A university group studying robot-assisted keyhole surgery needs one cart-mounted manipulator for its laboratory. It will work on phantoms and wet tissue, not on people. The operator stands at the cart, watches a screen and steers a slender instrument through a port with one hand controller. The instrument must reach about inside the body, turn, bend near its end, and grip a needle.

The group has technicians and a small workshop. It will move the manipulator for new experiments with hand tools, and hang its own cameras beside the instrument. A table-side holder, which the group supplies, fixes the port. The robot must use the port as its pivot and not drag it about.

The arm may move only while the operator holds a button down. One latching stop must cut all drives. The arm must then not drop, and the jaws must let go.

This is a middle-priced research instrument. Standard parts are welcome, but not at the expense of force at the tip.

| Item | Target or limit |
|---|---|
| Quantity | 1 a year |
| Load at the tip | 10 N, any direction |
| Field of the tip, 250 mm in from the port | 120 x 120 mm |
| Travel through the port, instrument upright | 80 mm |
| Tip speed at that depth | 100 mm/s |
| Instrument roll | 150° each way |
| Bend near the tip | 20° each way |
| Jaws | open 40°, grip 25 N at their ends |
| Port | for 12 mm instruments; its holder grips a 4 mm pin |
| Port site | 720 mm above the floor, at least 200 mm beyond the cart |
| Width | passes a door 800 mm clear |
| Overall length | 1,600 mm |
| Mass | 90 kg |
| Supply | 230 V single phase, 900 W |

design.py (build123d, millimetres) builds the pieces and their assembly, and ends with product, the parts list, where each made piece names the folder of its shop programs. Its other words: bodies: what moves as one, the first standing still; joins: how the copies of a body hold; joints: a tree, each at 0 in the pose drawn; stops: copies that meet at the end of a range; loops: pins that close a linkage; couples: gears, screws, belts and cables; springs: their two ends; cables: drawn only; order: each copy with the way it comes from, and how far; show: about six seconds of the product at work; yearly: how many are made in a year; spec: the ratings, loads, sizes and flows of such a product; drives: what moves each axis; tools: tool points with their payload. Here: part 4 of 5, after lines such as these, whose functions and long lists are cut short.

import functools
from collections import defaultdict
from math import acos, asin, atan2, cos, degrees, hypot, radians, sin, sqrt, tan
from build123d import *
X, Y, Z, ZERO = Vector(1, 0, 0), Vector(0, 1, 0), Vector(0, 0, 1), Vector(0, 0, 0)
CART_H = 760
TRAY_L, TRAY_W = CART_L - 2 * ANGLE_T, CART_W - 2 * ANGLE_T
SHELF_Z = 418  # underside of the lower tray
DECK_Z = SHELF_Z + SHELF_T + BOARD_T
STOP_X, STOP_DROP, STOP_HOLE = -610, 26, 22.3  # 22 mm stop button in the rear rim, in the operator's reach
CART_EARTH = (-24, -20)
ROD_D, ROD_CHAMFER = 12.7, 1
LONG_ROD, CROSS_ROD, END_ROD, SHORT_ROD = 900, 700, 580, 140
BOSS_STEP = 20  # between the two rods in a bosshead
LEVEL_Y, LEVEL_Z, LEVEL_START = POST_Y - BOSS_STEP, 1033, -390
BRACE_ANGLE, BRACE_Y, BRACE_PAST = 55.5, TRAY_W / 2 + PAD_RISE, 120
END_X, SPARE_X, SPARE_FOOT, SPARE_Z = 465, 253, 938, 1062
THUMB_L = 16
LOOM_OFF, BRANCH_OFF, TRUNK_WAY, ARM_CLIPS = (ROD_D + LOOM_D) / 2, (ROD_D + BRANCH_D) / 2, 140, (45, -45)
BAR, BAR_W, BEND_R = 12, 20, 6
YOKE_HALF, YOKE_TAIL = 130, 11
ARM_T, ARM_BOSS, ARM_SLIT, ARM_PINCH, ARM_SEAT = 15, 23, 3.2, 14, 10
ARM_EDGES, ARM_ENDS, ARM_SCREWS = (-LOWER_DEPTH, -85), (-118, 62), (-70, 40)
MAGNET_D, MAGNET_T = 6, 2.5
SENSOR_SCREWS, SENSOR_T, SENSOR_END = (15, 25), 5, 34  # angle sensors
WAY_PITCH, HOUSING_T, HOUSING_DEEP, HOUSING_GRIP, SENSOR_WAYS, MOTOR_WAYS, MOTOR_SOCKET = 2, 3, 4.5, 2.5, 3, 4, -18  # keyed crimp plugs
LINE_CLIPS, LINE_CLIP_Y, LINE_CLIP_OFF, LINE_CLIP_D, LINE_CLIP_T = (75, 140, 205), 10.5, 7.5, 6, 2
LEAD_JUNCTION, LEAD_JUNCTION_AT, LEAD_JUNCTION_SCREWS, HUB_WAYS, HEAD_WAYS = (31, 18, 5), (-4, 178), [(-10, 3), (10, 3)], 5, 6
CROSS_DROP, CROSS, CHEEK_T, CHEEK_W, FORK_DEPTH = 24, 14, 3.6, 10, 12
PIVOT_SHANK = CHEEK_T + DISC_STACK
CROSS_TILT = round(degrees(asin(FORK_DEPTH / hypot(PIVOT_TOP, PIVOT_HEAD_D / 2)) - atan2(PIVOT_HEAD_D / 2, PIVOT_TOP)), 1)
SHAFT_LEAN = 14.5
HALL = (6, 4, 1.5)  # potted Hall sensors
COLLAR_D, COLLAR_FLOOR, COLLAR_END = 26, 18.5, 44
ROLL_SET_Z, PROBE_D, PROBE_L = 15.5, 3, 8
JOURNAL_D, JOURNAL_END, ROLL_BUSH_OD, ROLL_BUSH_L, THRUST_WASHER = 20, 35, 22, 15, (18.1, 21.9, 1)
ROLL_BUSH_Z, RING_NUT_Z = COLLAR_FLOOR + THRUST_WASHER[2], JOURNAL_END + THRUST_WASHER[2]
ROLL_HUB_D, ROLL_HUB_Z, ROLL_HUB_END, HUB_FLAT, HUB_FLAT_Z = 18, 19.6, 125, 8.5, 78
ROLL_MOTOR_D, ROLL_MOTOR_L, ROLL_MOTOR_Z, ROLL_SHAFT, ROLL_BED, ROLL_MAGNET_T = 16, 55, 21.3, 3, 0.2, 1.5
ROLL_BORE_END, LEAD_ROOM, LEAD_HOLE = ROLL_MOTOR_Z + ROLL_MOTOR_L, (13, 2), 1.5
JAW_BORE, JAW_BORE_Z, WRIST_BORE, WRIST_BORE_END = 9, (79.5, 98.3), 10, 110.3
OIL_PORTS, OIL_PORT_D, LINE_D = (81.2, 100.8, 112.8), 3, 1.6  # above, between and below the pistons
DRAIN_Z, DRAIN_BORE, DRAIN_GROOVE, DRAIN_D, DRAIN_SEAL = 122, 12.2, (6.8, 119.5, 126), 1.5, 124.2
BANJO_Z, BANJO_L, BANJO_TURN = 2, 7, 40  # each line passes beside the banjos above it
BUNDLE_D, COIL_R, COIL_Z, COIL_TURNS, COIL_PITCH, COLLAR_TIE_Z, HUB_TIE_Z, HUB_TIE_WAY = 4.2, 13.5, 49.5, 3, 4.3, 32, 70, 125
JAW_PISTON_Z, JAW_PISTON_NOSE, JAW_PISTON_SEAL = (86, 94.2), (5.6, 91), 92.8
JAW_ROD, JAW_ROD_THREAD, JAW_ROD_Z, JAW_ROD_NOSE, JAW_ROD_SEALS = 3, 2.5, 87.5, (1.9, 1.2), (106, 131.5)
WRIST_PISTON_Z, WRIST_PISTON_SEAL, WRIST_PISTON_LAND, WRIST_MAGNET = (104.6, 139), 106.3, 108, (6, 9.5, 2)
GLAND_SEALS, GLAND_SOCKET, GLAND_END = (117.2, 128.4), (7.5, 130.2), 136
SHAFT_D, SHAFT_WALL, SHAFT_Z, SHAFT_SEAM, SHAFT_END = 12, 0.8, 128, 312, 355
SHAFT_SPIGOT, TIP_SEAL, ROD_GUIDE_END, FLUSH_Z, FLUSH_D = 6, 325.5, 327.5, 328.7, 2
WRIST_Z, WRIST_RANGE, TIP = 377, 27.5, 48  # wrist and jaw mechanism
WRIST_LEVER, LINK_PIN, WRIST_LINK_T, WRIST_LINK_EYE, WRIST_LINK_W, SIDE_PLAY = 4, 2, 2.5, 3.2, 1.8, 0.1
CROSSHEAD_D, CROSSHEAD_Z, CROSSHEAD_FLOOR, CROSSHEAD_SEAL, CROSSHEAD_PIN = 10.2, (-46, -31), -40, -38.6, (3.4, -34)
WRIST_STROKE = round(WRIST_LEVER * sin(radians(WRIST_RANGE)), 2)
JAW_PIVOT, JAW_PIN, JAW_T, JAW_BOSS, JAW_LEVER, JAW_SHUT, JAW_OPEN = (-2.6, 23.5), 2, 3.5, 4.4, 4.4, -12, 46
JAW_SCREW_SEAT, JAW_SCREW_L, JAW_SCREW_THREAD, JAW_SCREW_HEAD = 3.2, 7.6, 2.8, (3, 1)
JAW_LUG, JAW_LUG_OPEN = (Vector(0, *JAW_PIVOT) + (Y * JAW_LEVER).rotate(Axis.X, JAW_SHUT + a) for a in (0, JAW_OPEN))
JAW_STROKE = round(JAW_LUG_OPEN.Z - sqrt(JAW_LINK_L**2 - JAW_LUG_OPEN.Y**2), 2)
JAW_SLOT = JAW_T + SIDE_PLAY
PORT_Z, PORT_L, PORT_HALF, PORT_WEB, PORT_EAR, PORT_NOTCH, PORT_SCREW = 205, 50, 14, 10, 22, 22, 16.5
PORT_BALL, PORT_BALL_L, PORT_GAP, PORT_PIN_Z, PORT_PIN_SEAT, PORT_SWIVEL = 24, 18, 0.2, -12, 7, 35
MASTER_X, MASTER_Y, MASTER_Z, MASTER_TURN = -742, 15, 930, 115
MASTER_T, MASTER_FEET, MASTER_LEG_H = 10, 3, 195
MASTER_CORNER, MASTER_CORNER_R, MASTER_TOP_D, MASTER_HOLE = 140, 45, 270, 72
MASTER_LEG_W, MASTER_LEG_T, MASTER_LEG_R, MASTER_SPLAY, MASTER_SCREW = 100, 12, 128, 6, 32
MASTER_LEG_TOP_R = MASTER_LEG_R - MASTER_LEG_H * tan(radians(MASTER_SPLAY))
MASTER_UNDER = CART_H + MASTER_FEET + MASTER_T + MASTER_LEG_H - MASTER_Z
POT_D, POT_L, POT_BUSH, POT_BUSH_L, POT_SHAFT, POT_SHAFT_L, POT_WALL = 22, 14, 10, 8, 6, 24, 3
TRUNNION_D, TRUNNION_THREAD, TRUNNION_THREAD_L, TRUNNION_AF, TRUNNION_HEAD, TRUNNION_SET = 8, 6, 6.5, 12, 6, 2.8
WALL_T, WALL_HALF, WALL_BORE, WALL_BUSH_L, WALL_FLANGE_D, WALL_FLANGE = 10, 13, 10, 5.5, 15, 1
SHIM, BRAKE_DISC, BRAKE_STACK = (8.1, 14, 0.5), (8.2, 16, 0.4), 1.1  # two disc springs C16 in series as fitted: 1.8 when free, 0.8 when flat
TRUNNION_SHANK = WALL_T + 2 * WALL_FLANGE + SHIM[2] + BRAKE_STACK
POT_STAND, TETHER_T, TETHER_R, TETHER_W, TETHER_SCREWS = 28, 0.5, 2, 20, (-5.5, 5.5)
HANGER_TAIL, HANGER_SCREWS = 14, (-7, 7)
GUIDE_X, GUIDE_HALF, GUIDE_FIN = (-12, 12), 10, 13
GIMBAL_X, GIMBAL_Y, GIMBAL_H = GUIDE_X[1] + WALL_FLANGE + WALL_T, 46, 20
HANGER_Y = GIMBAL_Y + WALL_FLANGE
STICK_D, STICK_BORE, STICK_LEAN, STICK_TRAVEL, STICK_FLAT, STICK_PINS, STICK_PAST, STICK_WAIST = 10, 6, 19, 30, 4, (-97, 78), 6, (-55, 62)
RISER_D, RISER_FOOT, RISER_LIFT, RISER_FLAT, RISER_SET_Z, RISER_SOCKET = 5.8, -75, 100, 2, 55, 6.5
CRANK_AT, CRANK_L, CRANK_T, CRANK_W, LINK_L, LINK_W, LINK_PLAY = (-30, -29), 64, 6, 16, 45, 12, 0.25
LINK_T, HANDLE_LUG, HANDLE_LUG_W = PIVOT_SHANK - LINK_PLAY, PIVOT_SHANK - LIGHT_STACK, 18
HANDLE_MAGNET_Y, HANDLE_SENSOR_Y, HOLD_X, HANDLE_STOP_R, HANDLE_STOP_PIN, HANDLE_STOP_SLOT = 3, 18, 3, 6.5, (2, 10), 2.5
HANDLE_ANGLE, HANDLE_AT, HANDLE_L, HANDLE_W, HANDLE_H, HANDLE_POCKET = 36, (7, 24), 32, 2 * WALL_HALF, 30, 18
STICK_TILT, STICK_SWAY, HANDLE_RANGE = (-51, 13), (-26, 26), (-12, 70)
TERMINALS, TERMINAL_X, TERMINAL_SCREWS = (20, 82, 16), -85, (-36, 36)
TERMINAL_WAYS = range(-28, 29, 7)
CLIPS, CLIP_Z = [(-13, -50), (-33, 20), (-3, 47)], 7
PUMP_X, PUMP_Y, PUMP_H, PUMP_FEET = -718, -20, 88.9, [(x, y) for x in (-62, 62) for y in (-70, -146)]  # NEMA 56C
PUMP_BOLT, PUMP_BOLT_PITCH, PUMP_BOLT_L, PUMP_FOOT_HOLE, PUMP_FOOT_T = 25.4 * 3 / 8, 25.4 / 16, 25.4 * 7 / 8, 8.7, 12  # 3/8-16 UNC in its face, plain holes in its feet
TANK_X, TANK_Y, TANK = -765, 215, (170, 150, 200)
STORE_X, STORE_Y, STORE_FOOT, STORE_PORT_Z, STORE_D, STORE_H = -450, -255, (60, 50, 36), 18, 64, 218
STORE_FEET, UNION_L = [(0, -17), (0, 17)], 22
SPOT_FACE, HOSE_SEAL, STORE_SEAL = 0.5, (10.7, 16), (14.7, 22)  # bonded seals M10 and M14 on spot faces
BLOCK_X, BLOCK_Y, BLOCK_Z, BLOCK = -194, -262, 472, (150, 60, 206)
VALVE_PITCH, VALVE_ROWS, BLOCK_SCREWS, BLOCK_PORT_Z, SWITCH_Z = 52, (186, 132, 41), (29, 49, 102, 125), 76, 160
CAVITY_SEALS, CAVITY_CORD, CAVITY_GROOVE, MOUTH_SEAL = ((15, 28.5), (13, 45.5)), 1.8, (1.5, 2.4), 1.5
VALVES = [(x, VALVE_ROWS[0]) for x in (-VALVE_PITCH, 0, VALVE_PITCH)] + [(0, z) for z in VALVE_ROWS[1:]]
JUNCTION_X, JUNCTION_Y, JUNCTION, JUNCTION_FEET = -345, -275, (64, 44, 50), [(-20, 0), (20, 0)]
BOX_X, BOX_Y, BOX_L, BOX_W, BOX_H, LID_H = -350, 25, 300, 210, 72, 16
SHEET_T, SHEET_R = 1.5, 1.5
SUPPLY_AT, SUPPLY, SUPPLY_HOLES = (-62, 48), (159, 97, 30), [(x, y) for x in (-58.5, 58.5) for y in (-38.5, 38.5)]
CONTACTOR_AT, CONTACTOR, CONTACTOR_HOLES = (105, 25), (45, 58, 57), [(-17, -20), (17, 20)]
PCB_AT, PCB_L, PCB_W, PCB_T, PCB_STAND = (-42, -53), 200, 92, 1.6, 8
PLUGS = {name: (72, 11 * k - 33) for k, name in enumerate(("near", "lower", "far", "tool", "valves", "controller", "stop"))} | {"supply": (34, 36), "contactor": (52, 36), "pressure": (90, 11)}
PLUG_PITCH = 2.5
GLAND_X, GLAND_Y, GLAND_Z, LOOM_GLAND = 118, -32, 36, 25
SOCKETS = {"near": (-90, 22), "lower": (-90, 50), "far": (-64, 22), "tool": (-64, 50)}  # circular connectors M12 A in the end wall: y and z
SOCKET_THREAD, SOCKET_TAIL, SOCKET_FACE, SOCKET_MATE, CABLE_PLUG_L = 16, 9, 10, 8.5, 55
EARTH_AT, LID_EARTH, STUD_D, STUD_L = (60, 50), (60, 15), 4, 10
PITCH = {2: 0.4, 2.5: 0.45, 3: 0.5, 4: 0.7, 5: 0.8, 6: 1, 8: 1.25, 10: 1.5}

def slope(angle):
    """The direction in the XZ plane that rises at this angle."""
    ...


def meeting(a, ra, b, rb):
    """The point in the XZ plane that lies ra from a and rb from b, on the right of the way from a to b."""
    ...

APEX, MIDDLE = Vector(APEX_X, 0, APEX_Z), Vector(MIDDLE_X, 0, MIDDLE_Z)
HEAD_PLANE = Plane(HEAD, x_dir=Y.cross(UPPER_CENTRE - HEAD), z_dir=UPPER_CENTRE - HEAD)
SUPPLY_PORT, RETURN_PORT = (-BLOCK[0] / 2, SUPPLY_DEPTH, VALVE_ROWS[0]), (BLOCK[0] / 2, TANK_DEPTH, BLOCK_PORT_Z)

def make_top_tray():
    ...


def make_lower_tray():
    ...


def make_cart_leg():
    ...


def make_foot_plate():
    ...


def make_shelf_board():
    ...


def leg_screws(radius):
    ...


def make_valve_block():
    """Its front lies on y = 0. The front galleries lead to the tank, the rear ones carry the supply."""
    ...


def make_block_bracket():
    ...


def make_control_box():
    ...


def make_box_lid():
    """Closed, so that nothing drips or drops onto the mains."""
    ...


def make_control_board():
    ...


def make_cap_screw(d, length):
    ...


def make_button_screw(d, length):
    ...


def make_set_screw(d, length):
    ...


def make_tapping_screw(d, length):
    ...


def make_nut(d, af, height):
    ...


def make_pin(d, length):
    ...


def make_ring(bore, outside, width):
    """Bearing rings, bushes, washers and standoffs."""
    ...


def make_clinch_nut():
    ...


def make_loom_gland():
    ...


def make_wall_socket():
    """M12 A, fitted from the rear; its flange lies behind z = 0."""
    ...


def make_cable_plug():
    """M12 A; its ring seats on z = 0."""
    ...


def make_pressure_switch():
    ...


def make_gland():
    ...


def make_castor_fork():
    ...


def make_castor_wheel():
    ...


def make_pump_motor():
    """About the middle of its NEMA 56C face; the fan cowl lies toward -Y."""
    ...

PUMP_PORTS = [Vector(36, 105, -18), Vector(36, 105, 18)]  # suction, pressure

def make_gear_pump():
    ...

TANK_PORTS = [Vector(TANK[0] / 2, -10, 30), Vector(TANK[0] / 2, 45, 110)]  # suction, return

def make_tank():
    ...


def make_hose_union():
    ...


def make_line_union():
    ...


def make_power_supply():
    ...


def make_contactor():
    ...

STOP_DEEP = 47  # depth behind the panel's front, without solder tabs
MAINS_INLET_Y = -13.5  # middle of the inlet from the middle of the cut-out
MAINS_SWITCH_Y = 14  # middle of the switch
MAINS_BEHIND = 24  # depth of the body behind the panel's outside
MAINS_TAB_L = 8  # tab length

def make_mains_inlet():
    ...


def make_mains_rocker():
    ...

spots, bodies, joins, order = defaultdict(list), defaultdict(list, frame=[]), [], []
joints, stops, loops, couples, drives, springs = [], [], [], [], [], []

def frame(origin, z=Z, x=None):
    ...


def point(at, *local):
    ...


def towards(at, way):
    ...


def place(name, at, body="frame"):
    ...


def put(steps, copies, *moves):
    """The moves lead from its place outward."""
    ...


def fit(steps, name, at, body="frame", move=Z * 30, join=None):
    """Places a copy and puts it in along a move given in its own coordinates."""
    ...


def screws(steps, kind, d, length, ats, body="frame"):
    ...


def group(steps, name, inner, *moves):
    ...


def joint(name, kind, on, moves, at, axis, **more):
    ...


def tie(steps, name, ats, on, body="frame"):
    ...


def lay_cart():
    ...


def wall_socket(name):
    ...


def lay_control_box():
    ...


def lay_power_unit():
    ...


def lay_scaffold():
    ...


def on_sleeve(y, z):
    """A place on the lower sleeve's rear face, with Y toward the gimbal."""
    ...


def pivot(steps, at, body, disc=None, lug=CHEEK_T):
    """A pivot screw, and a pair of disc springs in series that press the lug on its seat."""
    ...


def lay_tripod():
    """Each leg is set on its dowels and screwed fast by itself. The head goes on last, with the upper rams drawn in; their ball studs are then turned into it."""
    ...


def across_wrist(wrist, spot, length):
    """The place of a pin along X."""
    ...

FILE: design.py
def lay_tip(steps, at, wrist):
    """Jaws, fork and the two rods that work them. No oil and no spring lies here."""
    lever, rear = Y * WRIST_LEVER, Vector(0, *CROSSHEAD_PIN)
    jaw_steps = []
    fit(jaw_steps, "Jaw link", wrist * frame(ZERO, X, JAW_LUG), "jaw link")
    fit(jaw_steps, "Moving jaw", wrist, "jaw", Z * 10)
    fit(jaw_steps, "Jaw link pin", across_wrist(wrist, JAW_LUG, 0), "jaw", Z * 8)
    fit(steps, "Fixed jaw", wrist, "hand")
    group(steps, "jaw", jaw_steps, towards(wrist, Y * -15))
    fit(steps, "Jaw screw", wrist * frame((JAW_SCREW_SEAT, *JAW_PIVOT), X), "hand", Z * 14)  # with thread locker
    put(steps, [place("Wrist link", wrist * frame(rear, X, lever - rear), "wrist link")], towards(wrist, Y * 8))
    fit(steps, "Link pin", across_wrist(wrist, lever, 6), "hand", Z * 12)
    fork = fit(steps, "Wrist fork", wrist, "shaft", Y * -14)  # its cheeks shut the link's pin in
    fit(steps, "Jaw rod", at, "jaw piston", Z * -40)
    fit(steps, "Jaw link pin", across_wrist(wrist, ZERO, 0), "jaw piston", Z * 10)  # through the bore of a wrist pin
    for side in (-1, 1):  # pressed in flush, then laser-welded all round
        pin = fit(steps, "Wrist pin", wrist * frame(X * side * (JAW_SLOT + SIDE_PLAY) / 2, X * side), "shaft", Z * 8, (fork, "press"))
        joins.append([pin, fork, "weld"])
    rod_steps = []
    tube = fit(rod_steps, "Wrist rod", at, "wrist piston")
    fit(rod_steps, "Crosshead", wrist, "wrist piston", Z * 10, (tube, "solder"))  # silver solder
    fit(rod_steps, "Jaw rod seal", wrist * Pos(0, 0, CROSSHEAD_SEAL), "wrist piston", Z * 10)
    group(steps, "wrist rod", rod_steps, towards(at, Z * -280))
    fit(steps, "Crosshead pin", across_wrist(wrist, rear, 5), "wrist piston", Z * 12)  # the bore of the shaft's end shuts it in
    across = towards(at, X)
    joint("wrist", "hinge", "shaft", "hand", wrist.position, across, range=[-WRIST_RANGE, WRIST_RANGE])
    joint("jaw", "hinge", "hand", "jaw", point(wrist, 0, *JAW_PIVOT), across, range=[0, JAW_OPEN])
    for name, stroke in (("wrist", [-WRIST_STROKE, WRIST_STROKE]), ("jaw", [0, JAW_STROKE])):
        joint(f"{name} piston", "slide", "shaft", f"{name} piston", wrist.position, towards(at, Z), range=stroke)
    for link, on, start, closed_on, end in (("wrist link", "wrist piston", rear, "hand", lever), ("jaw link", "jaw", JAW_LUG, "jaw piston", ZERO)):
        joint(link, "hinge", on, link, point(wrist, start), across)  # The links swing only as far as their loops take them
        loops.append({"between": [closed_on, link], "at": point(wrist, end), "axis": across})


def lay_cylinder(steps, at):
    """Shaft, pistons and hub, each from above. Pistons and gland go on with anaerobic thread sealant."""
    up, shaft_steps, wrist_steps, jaw_steps, hub_steps = towards(at, -Z), [], [], [], []
    tube = fit(shaft_steps, "Shaft tube", at, "shaft")
    for name, move in (("Shaft end", Z * 10), ("Rod gland", Z * -12)):  # silver solder, before the seals go in
        fit(shaft_steps, name, at, "shaft", move, (tube, "solder"))
    for z in GLAND_SEALS:
        fit(shaft_steps, "Wrist rod seal", at * Pos(0, 0, z), "shaft", Z * -18)
    fit(shaft_steps, "Drain seal", at * Pos(0, 0, DRAIN_SEAL), "shaft", Z * -12)
    fit(shaft_steps, "Tip seal", at * Pos(0, 0, TIP_SEAL), "shaft", Z * 32)
    group(steps, "shaft", shaft_steps, up * 290)
    wrist_piston = fit(wrist_steps, "Wrist piston", at, "wrist piston")
    fit(wrist_steps, "Wrist magnet", at * Pos(0, 0, WRIST_PISTON_LAND), "wrist piston", Z * 34, (wrist_piston, "glue"))
    for z, move in zip(JAW_ROD_SEALS, (-4, 10)):
        fit(wrist_steps, "Jaw rod seal", at * Pos(0, 0, z), "wrist piston", Z * move)
    fit(wrist_steps, "Wrist piston seal", at * Pos(0, 0, WRIST_PISTON_SEAL), "wrist piston", Z * -4)
    group(steps, "wrist piston", wrist_steps, up * 55)
    jaw_piston = fit(jaw_steps, "Jaw piston", at, "jaw piston")
    fit(jaw_steps, "Jaw piston seal", at * Pos(0, 0, JAW_PISTON_SEAL), "jaw piston", Z * 4)
    group(steps, "jaw piston", jaw_steps, up * 8)
    spring = fit(steps, "Jaw spring", at * Pos(0, 0, JAW_BORE_Z[0]), "shaft", Z * -8)
    springs.append({"copy": spring, "from": ["shaft", point(at, 0, 0, JAW_BORE_Z[0])], "to": ["jaw piston", point(at, 0, 0, JAW_PISTON_NOSE[1])]})
    hub = fit(hub_steps, "Roll hub", at, "shaft")
    fit(hub_steps, "Thrust washer", at * Pos(0, 0, JOURNAL_END), "collar", Z * 95)
    fit(hub_steps, "Ring nut", at, "collar", Z * 95)
    group(steps, "hub", hub_steps, up * 48)
    for z in (*OIL_PORTS, DRAIN_Z):
        fit(steps, "Port union", at * frame((0, HUB_FLAT, z), Y, -Z.rotate(Axis.Y, BANJO_TURN)), "shaft", Z * 8)
    # Each line is flushed through its chamber until no air comes at the screw.
    put(steps, [place("Bleed screw", at * frame((0, -HUB_FLAT, z), -Y, Z), "shaft") for z in OIL_PORTS], towards(at, Y * -8))
    fit(steps, "Hall sensor", at * frame((HUB_FLAT, 0, WRIST_PISTON_LAND + WRIST_MAGNET[2] / 2), X, Z), "shaft", Z * 8, (hub, "glue"))  # reads the wrist's piston
    # 50 bar between the pistons shut the jaw with 283 N, less the spring's 58, and push the wrist with 357 N. Against that, 65 bar above open the jaw
    # with 167 N or more, and 130 bar below pull the wrist with 296 N. The seals take 30 and 40 N: 0.8 N m are left at the jaw, and 1 N m at the wrist.
    # Without pressure the spring opens the jaw, and the wrist is limp: 3.3 N at the tip straighten it, as the port does when the tip is drawn out.
    drives.append({"joint": "wrist piston", "by": [hub, wrist_piston], "rated": 250, "peak": 315, "speed": 6})
    drives.append({"joint": "jaw piston", "by": [hub, jaw_piston], "rated": 190, "peak": 275, "speed": 4})
    return hub


def lay_instrument(head):
    centre = point(HEAD_PLANE.location, 0, 0, -CROSS_DROP)
    at = frame(centre, slope(SHAFT_LEAN - 90), -slope(SHAFT_LEAN))
    down, across = towards(at, Z), towards(at, X)

    steps, collar_steps = [], []
    lay_tip(steps, at, at * Pos(0, 0, WRIST_Z))
    hub = lay_cylinder(steps, at)
    motor_at = at * Pos(0, 0, ROLL_MOTOR_Z)
    roll_by = [place("Roll motor", motor_at, "shaft"), place("Roll motor shaft", motor_at, "collar")]
    put(steps, roll_by, down * -60)
    joins.append([roll_by[0], hub, "glue"])  # A band of silicone at its rear end takes the torque, seals the lead's hole, and lets the motor line up with its shaft.
    fit(steps, "Roll magnet", at * Pos(0, 0, ROLL_HUB_Z), "shaft", Z * -10, (hub, "glue"))
    collar = fit(collar_steps, "Collar", at, "collar")
    fit(collar_steps, "Thrust washer", at * Pos(0, 0, COLLAR_FLOOR), "collar", Z * 28)
    fit(collar_steps, "Roll bush", at * Pos(0, 0, ROLL_BUSH_Z), "collar", Z * 28, (collar, "press"))
    fit(collar_steps, "Roll probe", at * frame((COLLAR_D / 2, 0, ROLL_SET_Z), -X), "collar", Z * -10, (collar, "glue"))
    fit(collar_steps, "Hall sensor", at * frame(Z * FORK_DEPTH, -Z, X), "collar", Z * 20, (collar, "glue"))  # reads the sway
    group(steps, "collar", collar_steps, down * -35)  # Ring nut, set screw, banjos and the hub's plug let the instrument off again.
    screws(steps, "Set screw", 3, 10, [at * frame((0, ROLL_SHAFT / 2 - 0.3 + 10, ROLL_SET_Z), Y)], "collar")

    cross_steps = []
    block = fit(cross_steps, "Cross block", at, "cross")
    # Each magnet's poles lie square to the axis that it serves: the upper one's along X, the lower one's along Y. The sensors of sway and roll
    # each feel the other's magnet, so the controller takes both angles from one table of both readings
    for side in (-1, 1):
        fit(cross_steps, "Sensor magnet", at * frame(Z * side * (CROSS / 2 - MAGNET_T), Z * side), "cross", Z * 8, (block, "glue"))
    group(order, "cross", cross_steps, down * 25)
    sprung = ((-1, "Disc spring"), (1, None))  # 180 N, for 0.25 N m of friction; 0.1 in the stack changes that by a third
    swing = [pivot(order, at * frame(Y * side * CROSS / 2, Y * side, Z), "cross", disc) for side, disc in sprung]
    group(order, "instrument", steps, down * 25)
    sway = [pivot(order, at * frame(X * side * CROSS / 2, X * side, Z), "cross", disc) for side, disc in sprung]
    tie(order, "Collar tie", [at * frame(Z * COLLAR_TIE_Z, Z, Y)], collar, "collar")
    tie(order, "Hub tie", [at * frame(Z * HUB_TIE_Z, Z, X.rotate(Axis.Z, HUB_TIE_WAY))], hub, "shaft")

    steps, port = [], at * Pos(0, 0, PORT_Z)
    back = fit(steps, "Port back", port, "port")
    fit(steps, "Holder pin", port * frame((PORT_PIN_SEAT - PORT_L / 2, PORT_HALF / 2, PORT_PIN_Z), -X), "port", Z * 12, (back, "press"))
    ball = fit(steps, "Port ball", port, "port ball", Y * -15)
    seal = fit(steps, "Port seal", port, "port ball", Z * 12)
    half = fit(steps, "Port front", port * Rot(0, 0, 180), "port", Y * 15)
    screws(steps, "Button screw", 3, 20, [port * frame((side * PORT_SCREW, -PORT_HALF, 0), -Y) for side in (-1, 1)], "port")  # they set the ball's drag
    group(order, "port", steps, down * 250)

    # In use the port lies in the patient's wall and is the fulcrum: the legs steer the tip about it, and the cross joint follows.
    set_back = round(degrees(atan2(-HEAD_PLANE.z_dir.X, HEAD_PLANE.z_dir.Z)) - SHAFT_LEAN, 1)
    joint("swing", "hinge", "lower ram", "cross", centre, Y, range=[-CROSS_TILT - set_back, CROSS_TILT - set_back], holds_by=[swing[0][0], head])
    joint("sway", "hinge", "cross", "collar", centre, across, range=[-CROSS_TILT, CROSS_TILT], holds_by=[sway[0][0], collar])
    joint("roll", "hinge", "collar", "shaft", centre, down, range=[-180, 180])
    joint("port", "turn-slide", "shaft", "port ball", port.position, down, range={"slide": [SHAFT_Z - PORT_Z + PORT_BALL_L / 2, 230], "turn": [-180, 180]}, comes_out=True, holds_by=[seal, "Shaft tube-1"])
    joint("swivel", "ball", "port ball", "port", port.position, down, range=[-PORT_SWIVEL, PORT_SWIVEL], holds_by=[half, ball])
    # 10 N at the tip of the bent wrist take 0.22 N m, the bush 0.09 and the port 0.08.
    drives.append({"joint": "roll", "by": roll_by, "rated": 0.5, "peak": 0.75, "speed": 180})
    return at


def pot(steps, at, flat, body, turning, colour="Black", wall=POT_WALL):
    """A potentiometer through a wall, its flat toward the direction given."""
    copies = [place(f"{colour} pot", at, body), place("Pot shaft", frame(at.position, towards(at, Z), flat.cross(towards(at, Z))), turning)]
    put(steps, copies, towards(at, Z * -28))
    fit(steps, "Pot nut", at * Pos(0, 0, wall), body, Z * 24)
    fit(steps, "Lead sleeve", at, body, Z * -8, (copies[0], "press"))  # shrunk on


def wall_bushes(steps, at, wall, body):
    """at lies on the face of the part that turns, with Z out through the wall and X toward the tether."""
    return [fit(steps, "Flanged bush", seat, body, Z * -25, (wall, "press")) for seat in (at, at * frame(Z * (WALL_T + 2 * WALL_FLANGE), -Z))]


def trunnion(steps, at, body, turning, colour="Black", braked=True):
    """Braked, two disc springs press both flanges with 150 N, which stay within the trunnion. Shims take their place where it runs free."""
    axle_steps, pot_steps, seat = [], [], WALL_T + 2 * WALL_FLANGE
    fit(axle_steps, "Trunnion", at, turning)
    middle = Z * (TRUNNION_SHANK - BRAKE_STACK / 2)
    rings = [("Brake spring", frame(middle, way)) for way in (Z, -Z)] if braked else [("Shim", Pos(0, 0, seat + k * SHIM[2])) for k in (2, 1)]
    for name, spot in (*rings, ("Shim", Pos(0, 0, seat))):
        ring = place(name, at * spot, turning)
        put(axle_steps, [ring], towards(at, Z * -22))
    group(steps, f"{turning} trunnion", axle_steps, towards(at, Z * 22))
    fit(pot_steps, "Pot tether", at * frame(Z * POT_STAND, -Z, X), body)
    pot(pot_steps, at * frame(Z * POT_STAND, -Z, X), towards(at, Y), body, turning, colour, TETHER_T)
    group(steps, f"{turning} pot", pot_steps, towards(at, Z * 28))
    screws(steps, "Button screw", 3, 5, [at * frame((WALL_HALF + TETHER_T, y, seat / 2), X) for y in TETHER_SCREWS], body)
    screws(steps, "Set screw", 3, 4, [at * frame((0, POT_SHAFT / 2 - 0.5 + 4, TRUNNION_SHANK + TRUNNION_SET), Y)], turning)
    return ring


def lay_master():
    centre = Vector(MASTER_X, MASTER_Y, MASTER_Z)
    home, under = frame(centre, Z, X), Z * MASTER_UNDER
    at = frame(centre, slope(90 - STICK_LEAN), slope(-STICK_LEAN))
    foot, top = (Z * z for z in STICK_PINS)
    crank_at = Vector(CRANK_AT[0], 0, CRANK_AT[1])
    elbow = meeting(foot, LINK_L, crank_at, CRANK_L)
    link_y, crank_y = -STICK_FLAT - LINK_PLAY / 2, -STICK_FLAT - PIVOT_SHANK

    guide_steps = []
    fit(guide_steps, "Stick guide", at, "stick guide")
    pot(guide_steps, at * frame(crank_at + Y * GUIDE_HALF, -Y, X), towards(at, (crank_at - elbow).normalized()), "stick guide", "crank")
    crank = at * frame(crank_at + Y * crank_y, -Y, elbow - crank_at)
    fit(guide_steps, "Crank", crank, "crank", Z * 12)
    screws(guide_steps, "Set screw", 3, 6, [crank * frame((-8.5, 0, CRANK_T / 2), -X)], "crank")

    arm_steps, second = [], at * frame(X * GUIDE_X[1], X, -Y)
    _, lean_bush = wall_bushes(arm_steps, second, fit(arm_steps, "Gimbal arm", at, "stick arm"), "stick arm")
    group(arm_steps, "stick guide", guide_steps, towards(at, X * -20))
    lean_shim = trunnion(arm_steps, second, "stick arm", "stick guide", "Blue")

    steps, hanger_steps, first = [], [], home * frame(Y * GIMBAL_Y, Y, X)
    fit(steps, "Master top", home * Pos(under))
    _, tilt_bush = wall_bushes(hanger_steps, first, fit(hanger_steps, "Hanger", home * Pos(0, HANGER_Y, 0)), "frame")
    group(steps, "hanger", hanger_steps, Z * -20)
    screws(steps, "Countersunk screw", 4, 20, [home * Pos(under + (x, HANGER_Y + WALL_T / 2, MASTER_T)) for x in HANGER_SCREWS])
    group(steps, "stick gimbal", arm_steps, Y * -20)
    tilt_shim = trunnion(steps, first, "frame", "stick arm")

    stick_steps, riser_steps = [], []
    riser = fit(riser_steps, "Riser", at, "riser")
    head = fit(riser_steps, "Riser head", at, "riser", Z * 10, (riser, "solder"))  # silver solder
    stop = fit(riser_steps, "Handle stop", at * frame(top + (0, 0.3 - STICK_FLAT - HANDLE_LUG, -HANDLE_STOP_R), Y), "riser", Z * -12, (head, "press"))
    fit(riser_steps, "Sensor magnet", at * frame(top + Y * HANDLE_MAGNET_Y, Y), "riser", Z * 8, (head, "glue"))
    stick = fit(stick_steps, "Stick", at, "stick")
    fit(stick_steps, "Stick plug", at * Pos(foot + Y * (RISER_D - STICK_BORE) / 2), "stick", Z * -15)
    group(stick_steps, "riser", riser_steps, towards(at, Z * 140))
    lock, = screws(stick_steps, "Set screw", 3, 3, [at * frame((0, RISER_FLAT + 3, RISER_SET_Z), Y)], "stick")
    group(steps, "stick", stick_steps, towards(at, Z * 170))
    drag = fit(steps, "Drag screw", at * frame(X * (-STICK_FLAT - 8), -X), "stick guide", Z * 10)
    put(steps, [place("Link", at * frame(foot + Y * link_y, -Y, elbow - foot), "link")], towards(at, X * 40))
    pivot(steps, at * frame(foot - Y * STICK_FLAT, -Y), "stick")
    pivot(steps, at * frame(elbow + Y * crank_y, Y), "crank")

    handle_steps, handle = [], at * frame(top - Y * (STICK_FLAT + HANDLE_LUG), slope(90 + HANDLE_ANGLE), slope(HANDLE_ANGLE))
    block = fit(handle_steps, "Handle block", handle, "handle")
    twist = handle * frame((HANDLE_AT[0] + HANDLE_L / 2 - WALL_T - WALL_FLANGE, HANDLE_W / 2, HANDLE_AT[1]), X, Y)
    wall_bushes(handle_steps, twist, block, "handle")
    fit(handle_steps, "Grip", twist * frame(ZERO, -Z), "grip", Z * 30)
    trunnion(handle_steps, twist, "handle", "grip", braked=False)
    fit(handle_steps, "Jaw button", handle * Pos(HANDLE_AT[0], HANDLE_W / 2, HANDLE_AT[1] + HANDLE_H / 2), "handle", Z * 10, (block, "glue"))
    # The robot follows only while the hold button is pressed
    fit(handle_steps, "Hold button", handle * frame((HOLD_X, HANDLE_W, HANDLE_AT[1]), Y, X), "handle", Z * 10, (block, "glue"))
    fit(handle_steps, "Hall sensor", handle * frame((0, HANDLE_SENSOR_Y, HANDLE_AT[1] - HANDLE_H / 2), -Z, X), "handle", Z * 10, (block, "glue"))  # commands the wrist
    group(steps, "handle", handle_steps, Y * -40)
    handle_disc, _ = pivot(steps, at * frame(top - Y * STICK_FLAT, -Y), "riser", "Light disc spring", HANDLE_LUG)

    base = home * Pos(0, 0, CART_H + MASTER_FEET - MASTER_Z)
    outward = [X.rotate(Axis.Z, MASTER_TURN + 120 * k) for k in range(3)]
    for out in outward:
        lean = Z * cos(radians(MASTER_SPLAY)) - out * sin(radians(MASTER_SPLAY))
        fit(steps, "Master leg", base * frame(out * MASTER_LEG_R + Z * MASTER_T, lean, Z.cross(out).cross(lean)), move=slope(-MASTER_SPLAY) * 50)
    screws(steps, "Countersunk screw", 5, 20, [home * Pos(spot + under + Z * MASTER_T) for spot in leg_screws(MASTER_LEG_TOP_R)])
    plate = fit(steps, "Master base", base, move=Z * -20)
    screws(steps, "Countersunk screw", 5, 20, [base * frame(spot, -Z) for spot in leg_screws(MASTER_LEG_R)])
    for x, y in CLIPS:
        fit(steps, "Cable clip", base * Pos(x, y, MASTER_T), move=Z * 8, join=(plate, "glue"))
    put(steps, [place("Terminal block", base * Pos(TERMINAL_X, 0, MASTER_T))], X * -60)
    screws(steps, "Button screw", 3, 25, [base * Pos(TERMINAL_X, y, MASTER_T + TERMINALS[2]) for y in TERMINAL_SCREWS])
    for out in outward:
        joins.append([fit(steps, "Rubber foot", base * Pos(out * (MASTER_CORNER + 20)), move=Z * -10, join=(plate, "glue")), "Top tray-1", "rests"])
    group(order, "hand controller", steps, Z * 60)

    # Raised, the stick's own weight turns it with 215 N mm at most, and each trunnion's brake holds 300. The handle's hinge, pressed with 39 N, slips at 55 N mm,
    # against 32 of its own weight: pitching the grip turns the handle and leaves the stick where it is. The rim of the top's hole ends tilt and lean.
    raised = {"riser": RISER_LIFT}
    joint("stick tilt", "hinge", "frame", "stick arm", centre, Y, range=STICK_TILT, holds_by=[tilt_shim, tilt_bush], after=raised)
    joint("stick lean", "hinge", "stick arm", "stick guide", centre, towards(at, X), range=STICK_SWAY, holds_by=[lean_shim, lean_bush], after=raised)
    joint("stick slide", "slide", "stick guide", "stick", centre, towards(at, Z), range=[0, STICK_TRAVEL], holds_by=[drag, stick])
    joint("riser", "slide", "stick", "riser", point(at, Z * RISER_SET_Z), towards(at, Z), range=[0, RISER_LIFT], holds_by=[lock, riser])
    # Crank and link swing only as far as the slide takes them
    joint("crank", "hinge", "stick guide", "crank", point(at, crank_at), Y)
    joint("link", "hinge", "stick", "link", point(at, foot + Y * (link_y - LINK_T / 2)), Y)
    joint("handle", "hinge", "riser", "handle", point(at, top - Y * (STICK_FLAT + HANDLE_LUG / 2)), Y, range=HANDLE_RANGE, holds_by=[handle_disc, block], after=raised)
    joint("grip", "hinge", "handle", "grip", twist.position, towards(twist, -Z))
    stops.extend({"joint": "handle", "at": end, "between": [block, stop]} for end in HANDLE_RANGE)
    loops.append({"between": ["crank", "link"], "at": point(at, elbow + Y * (link_y - LINK_T / 2)), "axis": Y})


lay_cart()
lay_control_box()
lay_power_unit()
HAND_SCREWS = lay_scaffold()
for kind, tip in HAND_SCREWS:
    if kind == "Thumb screw":
        fit(order, kind, tip * Pos(0, 0, THUMB_L), move=Z * 14)
    else:
        screws(order, kind, 6, 10, [tip * Pos(0, 0, 10)])
LEG_FRAMES, HEAD_COPY = lay_tripod()
fit(order, "End rod", frame((END_X, -END_ROD / 2, LEVEL_Z - BOSS_STEP), Y), move=Z * -(END_ROD + 10))
for side, paddle in ((-1, Y), (1, X)):
    fit(order, "Thumb screw", frame((END_X, side * LEVEL_Y, LEVEL_Z - BOSS_STEP - ROD_D / 2 - THUMB_L), -Z, paddle), move=Z * 14)
INSTRUMENT = lay_instrument(HEAD_COPY)
for leg_frames in LEG_FRAMES.values():  # Legs and instrument are built as units, and plugged in last. Its friction fit holds each plug.
    for plug_name, socket, on_body, case_copy in leg_frames["sockets"]:
        fit(order, plug_name, socket, on_body, Z * 6, (case_copy, "press"))
lay_master()

# ---- Leads and hoses
cables = []
RED, BROWN, BLUE, EARTH, COPPER, PALE, JET = (f"{colour} plastic" for colour in ("#a02828", "#6a4028", "#2c48b0", "#7aa028", "#b47850", "#a8dcec", "black"))
BOX_AT = Vector(BOX_X, BOX_Y, DECK_Z)
LOOM_MOUTH = BOX_AT + (BOX_L / 2, GLAND_Y, GLAND_Z)
TRUNK = MIDDLE + slope(TRUNK_WAY) * LOOM_OFF  # the loom lies on the middle cross rod

def rounded(d, *stretches, bend=8):
    """Each stretch is a body and its corners, which are rounded to so many diameters. A stretch without a body hangs free."""
    corners = [(body, Vector(spot)) for body, *path in stretches for spot in path]
    through = [[corners[0][0], corners[0][1], (corners[1][1] - corners[0][1]).normalized()]]
    for k, ((before, a), (body, b), (after, c)) in enumerate(zip(corners, corners[1:], corners[2:])):
        u, v = (b - a).normalized(), (c - b).normalized()
        room = min((b - a).length * (0.9 if k == 0 else 0.48), (c - b).length * (0.9 if k == len(corners) - 3 else 0.48))
        reach = min(max(bend * d * tan(radians(u.get_angle(v)) / 2), d), room)
        through += [[on, spot, way] for on, spot, way in ((body or before, b - u * reach, u), (body or after, b + v * reach, v)) if on]
    return [*through, [*corners[-1], (corners[-1][1] - corners[-2][1]).normalized()]]


def cable(d, finish, *stretches, bend=8):
    cables.append({"d": d, "finish": finish, "through": rounded(d, *stretches, bend=bend)})


def pair(d, finish, *stretches):
    """Two leads side by side."""
    for side in (-1, 1):
        cable(d, finish, *[(body, *[Vector(spot) + Vector(0.35, 0.3, 0.2) * d * side for spot in path]) for body, *path in stretches])


def plug(name, pin=0):
    return BOX_AT + (PCB_AT[0] + PLUGS[name][0] + pin * PLUG_PITCH, PCB_AT[1] + PLUGS[name][1], PCB_STAND + PCB_T)


def out_of_box(name, pin, aside):
    """From a plug of the board through the loom's gland."""
    start, mouth = plug(name, pin), LOOM_MOUTH + aside
    return [start, (start.X, start.Y, mouth.Z), (BOX_X + 85, start.Y, mouth.Z), mouth - X * 30, mouth + X * 70]


def aside(slot):
    """The place of a lead in the loom; the oil lines lie in its middle."""
    spot = (Y * 1.7 * sqrt(slot + 3.5)).rotate(Axis.X, 137.5 * slot)
    return spot + X * (spot.Y - spot.Z) / 2


def from_plug(name, slot):
    """Out of a cable plug at the box, and into a service loop on the shelf."""
    back, k = point(wall_socket(name), 0, 0, SOCKET_FACE + CABLE_PLUG_L - SOCKET_MATE) + (Y * 1.5).rotate(Axis.X, 137.5 * slot), slot % 7
    return [back, back + X * (25 + 2 * k), (-100, -100 - 3 * slot, 452 + 9 * k), (-104, -205 - 6 * k, 450 + 7 * slot), (-24 - 2 * k, -255 + 4 * slot, 530 - 11 * k), (-22 - 2 * slot, -60, 470 + 3 * k)]


def loom(shift, y):
    """Up behind the rear brace, round its bosshead and along the middle cross rod to y."""
    up, brace, bow = slope(BRACE_ANGLE), MIDDLE + Y * BRACE_Y - slope(BRACE_ANGLE - 90) * BOSS_STEP, slope(TRUNK_WAY) * 18
    run = [Vector(-60, 200, 480), Vector(-320, 250, 560), Vector(-305, 352, 660), Vector(-305, 352, 770), brace - up * 285 + Y * LOOM_OFF, brace - up * 120 + Y * LOOM_OFF,
           brace - up * 75 + (-22, 0, 15), TRUNK + bow + (-12, 300, -8), TRUNK + bow + Y * 265, TRUNK + Y * 240, TRUNK + Y * y]
    return [spot + shift for spot in run]


def down_arm(shift, end):
    """From the loom through the clips behind the carrier arm."""
    yoke, y, z = LEG_FRAMES["lower"]["yoke"], sum(ARM_EDGES) / 2, BAR_W / 2 + ARM_T + CLIP_Z
    round_rod = MIDDLE + slope(TRUNK_WAY + 60) * (LOOM_OFF + 4) + Y * 48
    return [*loom(shift, 80), round_rod + shift * 0.6, *[point(yoke, x, y, z) + shift * 0.4 for x in (78, end)]]


def at_plug(socket, out, across=0):
    """The last stretch of a lead, into its crimp plug."""
    return [point(socket, across, 0, HOUSING_GRIP + z) for z in (out, 0)]


def wire_leg(name, slot):
    frames = LEG_FRAMES[name]
    yoke, leg, out = frames["yoke"], frames["leg"], frames["outward"]
    motor, inner, outer = (socket for _, socket, _, _ in frames["sockets"][:3])
    centre, a, b, d = leg.position, towards(yoke, X), towards(leg, X), towards(leg, Z)
    n, side = (d - a * d.dot(a)).normalized(), -YOKE_HALF - SENSOR_T / 2
    if name == "lower":
        ways = [(-98, -72, 40)], [(-106, -58, 20)], [(-135, -94, 31), (side - 3, -80, 8)]
    else:
        ways = [(-145, -84, 17 * out), (-100, -98, 17 * out), (-50, -96, 17 * out)], [(-145, -78, 15 * out), (-110, -64, 15 * out)], [(side - 8, -76, 0)]
    ends = (
        [(f"{name} cradle", *at_plug(motor, 14))],
        [(None, centre - a * 88 + b * 5 - n * 42), (f"{name} ring", centre - a * 104 + b * 36 - n * 14, centre - a * 92 + b * 70 - n * 15, *at_plug(inner, 28))],
        [("frame", *at_plug(outer, 22))],
    )
    for k, (lay, way, end) in enumerate(zip((pair, cable, cable), ways, ends)):
        path, shift = [point(yoke, spot) for spot in way], aside(slot + k)
        if name == "lower":
            trunk = down_arm(shift, -75)
        elif name == "far":
            trunk = loom(shift, path[0].Y)
        else:  # round the carrier arm's boss
            branch = MIDDLE + slope(TRUNK_WAY) * BRANCH_OFF + shift * 0.25
            trunk = [*loom(shift, 80), *[branch + slope(TRUNK_WAY) * 22 + Y * y for y in (40, 0)], branch - Y * 22, branch + Y * path[0].Y]
        lay(1.6, (COPPER, RED, RED)[k] if name == "lower" else RED, ("frame", *from_plug(name, slot + k), *trunk, *path), *end)


def to_sleeve(shift, end):
    """From the loom across the lower gimbal's back, and through the clips on the sleeve."""
    yoke, leg = LEG_FRAMES["lower"]["yoke"], LEG_FRAMES["lower"]["leg"]
    run = [point(leg * on_sleeve(LINE_CLIP_Y + LINE_CLIP_OFF, z), 0, 0, LINE_CLIP_D / 2 + 1) + shift * 0.28 for z in (20, end)]
    return [("frame", *down_arm(shift, -25)), (None, point(yoke, -45, -15, 70) + shift * 0.4), ("lower cradle", *run)]


def on_tool(*path):
    return [point(INSTRUMENT, spot) for spot in path]


def wire_instrument():
    leg, (swing, wrist, sway, _), probe = LEG_FRAMES["lower"]["leg"], spots["Hall sensor"], spots["Roll probe"][0]
    junction, hub, head = (spots[name][0] for name in ("Lead junction", "Hub plug", "Head plug"))
    cable(2, JET, ("frame", *from_plug("tool", 9)), *to_sleeve(aside(9), 152), ("lower cradle", *[point(junction, 0, LEAD_JUNCTION[1] / 2 + y, LEAD_JUNCTION[2] / 2) for y in (10, 0)]))  # eight cores

    def lead(socket, across, d, finish, *rest):
        start = at_plug(socket, 10, across)[::-1]
        bight = [point(leg, -100, across, z) for z in (215, 320)]  # takes up the leg's stroke
        cable(d, finish, ("lower cradle", *start), (None, *bight), *rest)

    # Two soft leads hang beside the shaft in a loop that takes up the roll. It is kept short of the port at full depth
    hole_z = ROLL_BORE_END + LEAD_ROOM[1] / 2
    for k, end in enumerate((on_tool((18, 0, hole_z), (0, 0, hole_z)), [point(wrist, -x, 0, HALL[2] / 2) for x in (16, HALL[0] / 2)])):
        tied = [(4 + 1.2 * k, COLLAR_D / 2 + 0.2 - 0.4 * k, COLLAR_TIE_Z + z) for z in (-8, 8)]
        lead(hub, 4 * k - 2, 1, PALE, ("collar", *on_tool((8 + k, 34, 12), *tied, (24 + k, 16, 54), (24 + k, 16, 90))), (None, *on_tool((24 + k, 16, 112), (24 + k, -16, 112))),
             ("shaft", *on_tool((20 + k, -16, 84)), *end))
    lead(head, -3, 0.8, JET, ("collar", *on_tool((24, 30, ROLL_SET_Z)), point(probe, 0, 0, -12), probe.position))
    lead(head, 0, 0.8, JET, ("collar", *on_tool((22, 30, 11.2), (22, 8, 11.2), (6.5, 7, 11.2)), *[point(sway, 0, y, HALL[2] / 2) for y in (-4.5, -HALL[1] / 2)]))
    lead(head, 3, 0.8, JET, ("lower ram", *[point(swing, x, y, HALL[2] / 2) for x, y in ((30, 16), (0, 16), (0, HALL[1] / 2))]))


def coil(out=0, along=0):
    """From the collar's tie round the hub to the hub's tie, so far out of the sleeve's middle."""
    tied, start, steps = (COLLAR_D + BUNDLE_D) / 2, 145, 4 * COIL_TURNS
    sweep = 360 * COIL_TURNS + HUB_TIE_WAY - 70 - start
    path = [("collar", tied, 90, COLLAR_TIE_Z + 3, 90)]
    path += [("collar" if k < steps / 2 else "shaft", COIL_R if k else tied, start + sweep * k / steps, COIL_Z + COIL_PITCH * sweep / 360 * k / steps, 3) for k in range(steps + 1)]
    path += [("shaft", (ROLL_HUB_D + BUNDLE_D) / 2, HUB_TIE_WAY, HUB_TIE_Z, 90)]
    spots_and_ways = [(body, Vector(r + out, 0, z) + slope(rise + 90).rotate(Axis.Z, 90) * along, slope(rise).rotate(Axis.Z, 90), turn) for body, r, turn, z, rise in path]
    return [[body, point(INSTRUMENT, spot.rotate(Axis.Z, turn)), towards(INSTRUMENT, way.rotate(Axis.Z, turn))] for body, spot, way, turn in spots_and_ways]


def lay_oil_lines():
    """PEEK tube 1/16 inch, bore 1, with medical white oil, VG 10: three lines from the valves, and the leak oil's back to the tank. Their bends are formed hot."""
    leg, gather = LEG_FRAMES["lower"]["leg"], Vector(-120, 20, 560)

    def run(out=0, along=0):
        shift, tied = Vector(out, 0, along), (COLLAR_D + BUNDLE_D) / 2 + out
        bight = on_tool((105, 125 + out, along - 5), (along, 125, -5 - out))  # takes up the leg's stroke and the cross joint's swing
        return [("frame", gather + shift), *to_sleeve(shift, 212), ("lower cradle", point(leg, -20, LINE_CLIP_Y + LINE_CLIP_OFF, 245) + shift), (None, *bight),
                ("collar", *on_tool((along, tied, 5), (along, tied, COLLAR_TIE_Z)))]

    cables.append({"d": BUNDLE_D, "finish": "clear", "through": rounded(LINE_D, *run(), bend=30) + coil()})
    *valves, tank = [*spots["Line union"][1:], spots["Line union"][0]]
    for k, (start, banjo) in enumerate(zip((*valves[::-1], tank), spots["Port union"])):
        out, along = (0.8 * side for side in ((1, 1), (-1, 1), (1, -1), (-1, -1))[k])
        first = [point(start, 0, 0, 14), point(start, 0, 0, 90), *([Vector(-260, -50, 590)] if start is tank else []), gather + (0, -80, 15)]
        through = rounded(LINE_D, ("frame", *first), *run(out, along), bend=30) + coil(out, along)
        mouth = [["shaft", point(banjo, x, 0, BANJO_Z), towards(banjo, -X)] for x in (BANJO_L, BANJO_L / 2)]
        beside, = on_tool((X * (ROLL_HUB_D + LINE_D + 1) / 2 + Z * (HUB_TIE_Z + 6 + 10 * k)).rotate(Axis.Z, HUB_TIE_WAY + 10 * k))
        cables.append({"d": LINE_D, "finish": PALE, "through": through + [["shaft", beside, towards(INSTRUMENT, Z)]] * bool(k) + mouth})


def wire_box():
    inlet = spots["Mains inlet"][0]
    supply = [BOX_AT + (SUPPLY_AT[0] + SUPPLY[0] / 2 - 8, SUPPLY_AT[1] + 9.5 * k, SHEET_T + 18) for k in range(-3, 4)]
    contacts = [[BOX_AT + (CONTACTOR_AT[0] + x, CONTACTOR_AT[1] + y, SHEET_T + CONTACTOR[2] - 15) for x in (-15, -5, 5, 15)] for y in (-22, 22)]
    stud = BOX_AT + (*EARTH_AT, STUD_L)

    def tab(x, y, out=0):
        return point(inlet, x, y, -MAINS_BEHIND - MAINS_TAB_L - out)

    def over(a, b, rise):
        return "frame", a, (a.X, a.Y, max(a.Z, b.Z) + rise), (b.X, b.Y, max(a.Z, b.Z) + rise), b

    for side, colour, k in ((1, BROWN, 0), (-1, BLUE, 1)):
        fed, link, switched = (7 * side, MAINS_INLET_Y - 2), (4 * side, MAINS_SWITCH_Y - 3.5), (4 * side, MAINS_SWITCH_Y + 3.5)
        cable(2.2, colour, ("frame", tab(*fed), tab(*fed, 12), tab(*link, 12), tab(*link)))
        bow = tab(*switched, 16)
        cable(2.2, colour, ("frame", tab(*switched), bow, (supply[6 - k].X, supply[6 - k].Y, bow.Z + 10), supply[6 - k]))
        cable(2.2, colour, over(supply[6 - k], contacts[0][k], 23))
        cable(2.2, (RED, JET)[k], over(supply[1 - k], plug("supply", 2 * k - 1), 22))
    cable(2.2, EARTH, ("frame", tab(0, MAINS_INLET_Y + 2), (stud.X, stud.Y, tab(0, 0).Z), stud))
    cable(2.2, EARTH, over(stud, supply[4], 22))
    pair(1.8, JET, over(plug("contactor"), contacts[0][3], 20))
    gland, motor = BOX_AT + (GLAND_X, BOX_W / 2, GLAND_Z), Vector(PUMP_X + 88, PUMP_Y - 71, DECK_Z + PUMP_H + 10)
    cord = [gland + Y * 100, (-535, 200, 450), (-535, -15, 450), motor + Y * 60, motor]
    cable(8, "black rubber", ("frame", (gland.X, contacts[1][0].Y + 7, gland.Z), *cord))  # live, neutral, earth
    for name in SOCKETS:  # eight cores from each of the board's plugs to its socket in the wall
        start, tail = plug(name), point(wall_socket(name), 0, 0, -SOCKET_TAIL)
        cable(3.5, JET, ("frame", start, (start.X, start.Y, tail.Z), (start.X + 35, start.Y, tail.Z), tail - X * 25, tail), bend=4)
    stop = Vector(STOP_X, TRAY_W / 2 - STOP_DEEP, CART_H - STOP_DROP)
    cable(5, JET, ("frame", *out_of_box("stop", 0, Y * 5), (-138, 170, 500), (-400, 170, 600), stop - Y * 70, stop))
    switch = Vector(BLOCK_X, BLOCK_Y + BLOCK[1] + 34, BLOCK_Z + SWITCH_Z)
    pair(1.8, JET, ("frame", *out_of_box("pressure", 0, Vector(0, 3, -5.5)), (-138, -100, 500), switch + Y * 30, switch))
    # Lid, cart and pump motor each have an earth lead of their own.
    lid, cart, mouth = BOX_AT + (*LID_EARTH, BOX_H + SHEET_T - STUD_L), Vector(*CART_EARTH, SHELF_Z + STUD_L), LOOM_MOUTH + (0, -7.3, -0.5)
    cable(2.2, EARTH, ("frame", stud, stud + Z * 20, lid + (-25, 15, -30), lid - Z * 28, lid))
    cable(2.2, EARTH, ("frame", stud, (stud.X, stud.Y, mouth.Z), (stud.X + 10, mouth.Y, mouth.Z), mouth + X * 62, (cart.X, cart.Y, mouth.Z), cart))
    core = rounded(2.2, ("frame", stud, (stud.X, stud.Y + 12, gland.Z), gland + (-25, -36, 0), gland - Y * 36, gland), bend=4)
    cables.append({"d": 2.2, "finish": EARTH, "through": core + rounded(8, ("frame", gland, *cord))[1:]})  # it runs on in the motor's cord


def wire_valves():
    rear, side = Vector(JUNCTION_X, JUNCTION_Y + JUNCTION[1] / 2, DECK_Z + 14), Vector(JUNCTION_X + JUNCTION[0] / 2, JUNCTION_Y, DECK_Z + 36)
    cable(5, JET, ("frame", *out_of_box("valves", 0, Vector(0, -3, -4.5)), (-128, -110, 448), (rear.X, -110, rear.Z), rear))
    for k, (x, z) in enumerate(VALVES[:3]):
        coil, start = Vector(BLOCK_X + x, BLOCK_Y - 12 - 5 * k, BLOCK_Z + z - 17), side + Y * (6 - 6 * k)
        pair(1.8, JET, ("frame", start, start + X * 18, (-296, coil.Y, coil.Z - 13), coil - Z * 13, coil))
    coil = Vector(BLOCK_X - 17, BLOCK_Y - 24, BLOCK_Z + VALVE_ROWS[2])
    pair(1.8, JET, ("frame", side + (0, -13, -8), side + (25, -13, -8), coil - X * 45, coil))


def wire_controller():
    centre = Vector(MASTER_X, MASTER_Y, 0)
    ways = [centre + (TERMINAL_X, y, CART_H + MASTER_FEET + MASTER_T + TERMINALS[2] - 2) for y in TERMINAL_WAYS]
    crank, first, twist = spots["Black pot"]
    second, hall = spots["Blue pot"][0], spots["Hall sensor"][-1]
    clips = [[point(at, x, 0, CLIP_Z) for x in (28, -20)] for at in spots["Cable clip"][len(ARM_CLIPS):]]
    # The handle's leads hang over the top's rim, with a bight behind it that takes up the riser's lift.
    over_top = [(None, (-690, 20, 1098), (-684, 62, 1098)), ("frame", (-662, 100, 1005), (-650, 128, 975), (-665, 190, 880), (-700, 215, 790), (-690, 120, 790), *clips[2])]

    def lead(finish, start, route, shift, way):
        cable(1.5, finish, start, *[(body, *[Vector(spot) + Vector(0.6, 1.2, 0.6) * shift for spot in path]) for body, *path in route], ("frame", ways[way] + Z * 22, ways[way]))

    # The block's ways: 5 V, four wipers, the handle's sensor, the jaw button, the hold button and ground.
    for wiper, (at, body, finish, route) in enumerate((
        (second, "stick arm", PALE, [(None, (-670, -60, 900)), ("frame", (-700, -45, 872), *clips[0])]),
        (crank, "stick guide", PALE, [(None, (-835, 70, 915)), ("frame", (-790, 55, 845), (-747, 35, 815), *clips[1])]),
        (first, "frame", PALE, [("frame", (-750, 105, 880), (-775, 70, 830))]),
        (twist, "handle", JET, over_top),
    ), 1):
        for k, way in ((-1, 0), (0, wiper), (1, 8)):
            lead(finish, (body, point(at, 5 * k, 0, -POT_L - 3), point(at, 5 * k, 0, -POT_L - 14)), route, k, way)
    for name, signal, shift in (("Jaw button", 6, 2), ("Hold button", 7, 3)):
        button = spots[name][0]
        for k, way in ((-1, signal), (1, 8)):
            lead(BROWN, ("handle", point(button, 6, 3 * k, 2), point(button, 26, 2 * k, 6)), over_top, shift * k, way)
    lead(JET, ("handle", *[point(hall, x, 0, HALL[2] / 2) for x in (HALL[0] / 2, 68)]), over_top, 0.5, 5)  # three cores
    block = centre + (TERMINAL_X - TERMINALS[0] / 2, 0, CART_H + MASTER_FEET + MASTER_T + 9)
    cable(9, PALE, ("frame", *out_of_box("controller", 0, Vector(0, -2, 3.5))[:-1], LOOM_MOUTH + (85, -2, 3.5), (-115, 170, 470), (-560, 290, 640), (-700, 345, 700), (-700, 335, 800),
                     (-640, 190, 812), (-570, 150, 868), (-590, 85, 822), (-665, 75, 806), (-680, -50, 808), (-760, -145, 808), (-870, -130, 806), (-905, 15, block.Z), block), bend=4)


def lay_hoses():
    """Thermoplastic hose SAE 100R8, DN5, 345 bar, which may be bent to a radius of 38; no bend here is under 50."""
    pump, tank = Vector(PUMP_X + UNION_L, PUMP_Y, DECK_Z + PUMP_H), Vector(TANK_X + UNION_L, TANK_Y, DECK_Z)
    store, block = Vector(STORE_X, STORE_Y, DECK_Z + STORE_PORT_Z), Vector(BLOCK_X, BLOCK_Y, BLOCK_Z)
    suction, pressure, outlet, back = pump + PUMP_PORTS[0], pump + PUMP_PORTS[1], tank + TANK_PORTS[0], tank + TANK_PORTS[1]
    inlet, elbow = store - X * (STORE_FOOT[0] / 2 - SPOT_FACE + 46), store + (STORE_FOOT[0] / 2 - SPOT_FACE + 30, 0, 28)
    supply, drain = block + SUPPLY_PORT - X * UNION_L, block + RETURN_PORT + X * UNION_L
    for path in (
        (outlet, outlet + X * 66, suction + X * 68, suction),
        (pressure, pressure + X * 72, inlet - X * 68, inlet),
        (elbow, elbow + Z * 50, supply - X * 99, supply),
        (drain, drain + X * 66, (-40, -90, 600), (-400, -40, 585), back + X * 110, back),
    ):
        cable(10, "black rubber", ("frame", *path), bend=5.2)


for slot, name in zip((0, 3, 6), ("lower", "near", "far")):
    wire_leg(name, slot)
wire_instrument()
lay_oil_lines()
wire_box()
wire_valves()
wire_controller()
lay_hoses()

ALU, BRASS, STAINLESS, HARD, STEEL, SHEET = "aluminium 6061-T6", "brass C360", "stainless steel 303", "stainless steel 420", "mild steel S235", "steel DC01"
CART_PAINT, DARK_PAINT, MOTOR_PAINT, VALVE_PAINT = "#6580a8 paint", "#2a2024 paint", "#2f4a8c paint", "#c4d0e4 paint"
BRIGHT, POLISHED = "aluminium", "stainless steel"
WHITE, GREY, BLACK, NAVY, GOLD = "#f0eeee anodised", "#a4a8bc anodised", "#1c171e anodised", "#27205c anodised", "#c49a48 anodised"
CASTOR = "swivel castor 75 x 25 with stem M10 x 25 and brake, 60 kg"
G_CLAMP = "G-clamp 50 mm"
STEPPER = "round stepper motor 57 mm, 1.8 deg, 0.35 N m, 1.5 A, 2 ohm, 2.4 mH, with keyed socket"
LEAD_SCREW = "lead screw Tr8x8 with round preloaded bronze nut, drag 0.03 N m, machined end"
BALL_JOINT = "axial ball joint M5, ball 8, 28 deg"
ROLL_MOTOR = "planetary gear motor 16 mm, 256:1, 12 V 0.4 A, 0.5 N m"
BUTTON = "tactile push switch 12 x 12, 12 V 50 mA"
POT = "precision potentiometer 22 mm, 10k, ball bearings, no end stops"
INLET = "IEC appliance inlet with switch and fuse, C14, 10 A, snap-in, 1.5 mm"
STOP = "emergency stop button 22 mm, 40 mm head, twist release, 2 NC"
M12_KINDS = (("Leg", 8, 2), ("Tool", 12, 1.5))  # pins and amperes


def made(folder, material, finish, **more):
    return {"folder": folder, "material": material, "finish": finish, **more}


def bought(name, material, finish, grams, **more):
    return {"bought": name, "material": material, "finish": finish, "grams": grams, **more}


def thread(male, d, start, way, length, pitch=None):
    return {"male": male, "d": d, "pitch": pitch or PITCH[d], "from": Vector(start), "to": Vector(start) + way * length}


SHOWN = ("lower leg", "near leg", "far leg", "swing", "sway", "port.slide", "port.turn", "roll", "wrist piston", "jaw piston", "riser", "stick tilt", "stick lean", "stick slide", "handle", "grip")
POSES = [
    (0, 0, 0, 0, 0, 0, 0, 0, 0, 0, RISER_LIFT, 0, 0, 20, 29, 0, 0.5),
    (13, 49, 49, -10.5, 0, -60, 0, 0, 0, 3, RISER_LIFT, 0, 0, 5, 29, 0, 1.1),
    (21, 24, 69, -5, -24.5, -47, 0, 0, 1.7, 3, RISER_LIFT, -6, 16, 8, 66, 0, 0.9),
    (21, 24, 69, -5, -24.5, -47, 0, 0, 1.7, 0, RISER_LIFT, -6, 16, 8, 66, 0, 0.8),
    (21, 69, 24, -5, 24.5, -47, -180, 180, -1.7, 0, RISER_LIFT, -6, -16, 8, -8, 180, 1.3),
    (63, 54, 54, 12, 0, -41, -180, 180, 0, 0, RISER_LIFT, -24, 0, 10, 29, 180, 0.9),
    (*[0] * len(SHOWN), 1.2),
]


if __name__ == "__main__":
    assembly = Compound(children=[
        *[at * make_lower_tray() for at in spots["Lower tray"]],  # Lower tray
        *[at * make_cart_leg() for at in spots["Cart leg"]],  # Cart leg
        *[at * make_top_tray() for at in spots["Top tray"]],  # Top tray
        *[at * make_foot_plate() for at in spots["Foot plate"]],  # Foot plate
        *[at * make_pin(STUD_D, STUD_L) for at in spots["Earth stud"]],  # Earth stud
        *[at * make_ring(4.3, 8, 0.5) for at in spots["Earth lock washer"]],  # Earth lock washer
        *[at * make_nut(4, 7, 3.2) for at in spots["Earth nut"]],  # Earth nut
        *[at * make_castor_fork() for at in spots["Castor fork"]],  # Castor fork
        *[at * make_castor_wheel() for at in spots["Castor wheel"]],  # Castor wheel
        *[at * make_nut(10, 16, 8.4) for at in spots["Castor nut"]],  # Castor nut
        *[at * make_shelf_board() for at in spots["Shelf board"]],  # Shelf board
        *[at * make_control_box() for at in spots["Control box"]],  # Control box
        *[at * make_clinch_nut() for at in spots["Clinch nut"]],  # Clinch nut
        *[at * make_ring(3, 4.2, PCB_STAND) for at in spots["Standoff"]],  # Standoff
        *[at * make_power_supply() for at in spots["Power supply"]],  # Power supply
        *[at * make_contactor() for at in spots["Contactor"]],  # Contactor
        *[at * make_button_screw(3, 5) for at in spots["Button screw M3x5"]],  # Button screw M3x5
        *[at * make_control_board() for at in spots["Control board"]],  # Control board
        *[at * make_button_screw(3, 6) for at in spots["Button screw M3x6"]],  # Button screw M3x6
        *[at * make_mains_inlet() for at in spots["Mains inlet"]],  # Mains inlet
        *[at * make_mains_rocker() for at in spots["Mains rocker"]],  # Mains rocker
        *[at * make_gland() for at in spots["Cable gland"]],  # Cable gland
        *[at * make_nut(16, 22, 5) for at in spots["Gland nut"]],  # Gland nut
        *[at * make_loom_gland() for at in spots["Loom gland"]],  # Loom gland
        *[at * make_nut(LOOM_GLAND, 32, 6) for at in spots["Loom gland nut"]],  # Loom gland nut
        *[at * make_wall_socket() for at in spots["Leg socket"]],  # Leg socket
        *[at * make_wall_socket() for at in spots["Tool socket"]],  # Tool socket
        *[at * make_nut(SOCKET_THREAD, 19, 3) for at in spots["Socket nut"]],  # Socket nut
        *[at * make_cable_plug() for at in spots["Leg plug"]],  # Leg plug
        *[at * make_cable_plug() for at in spots["Tool plug"]],  # Tool plug
        *[at * make_box_lid() for at in spots["Box lid"]],  # Box lid
        *[at * make_tapping_screw(3.5, 9.5) for at in spots["Lid screw"]],  # Lid screw
        *[at * make_tank() for at in spots["Tank"]],  # Tank
        *[at * make_pump_motor() for at in spots["Pump motor"]],  # Pump motor
        *[at * make_gear_pump() for at in spots["Gear pump"]],  # Gear pump
        *[at * make_cap_screw(PUMP_BOLT, PUMP_BOLT_L) for at in spots["Pump screw"]],  # Pump screw
        *[at * make_valve_block() for at in spots["Valve block"]],  # Valve block
        *[at * make_pressure_switch() for at in spots["Pressure switch"]],  # Pressure switch
        *[at * make_set_screw(10, 7) for at in spots["Screw plug"]],  # Screw plug
        *[at * make_hose_union() for at in spots["Hose union"]],  # Hose union
        *[at * make_ring(*HOSE_SEAL, MOUTH_SEAL) for at in spots["Hose seal"]],  # Hose seal
        *[at * make_line_union() for at in spots["Line union"]],  # Line union
        *[at * make_block_bracket() for at in spots["Block bracket"]],  # Block bracket
        *[at * make_cap_screw(5, 65) for at in spots["Cap screw M5x65"]],  # Cap screw M5x65
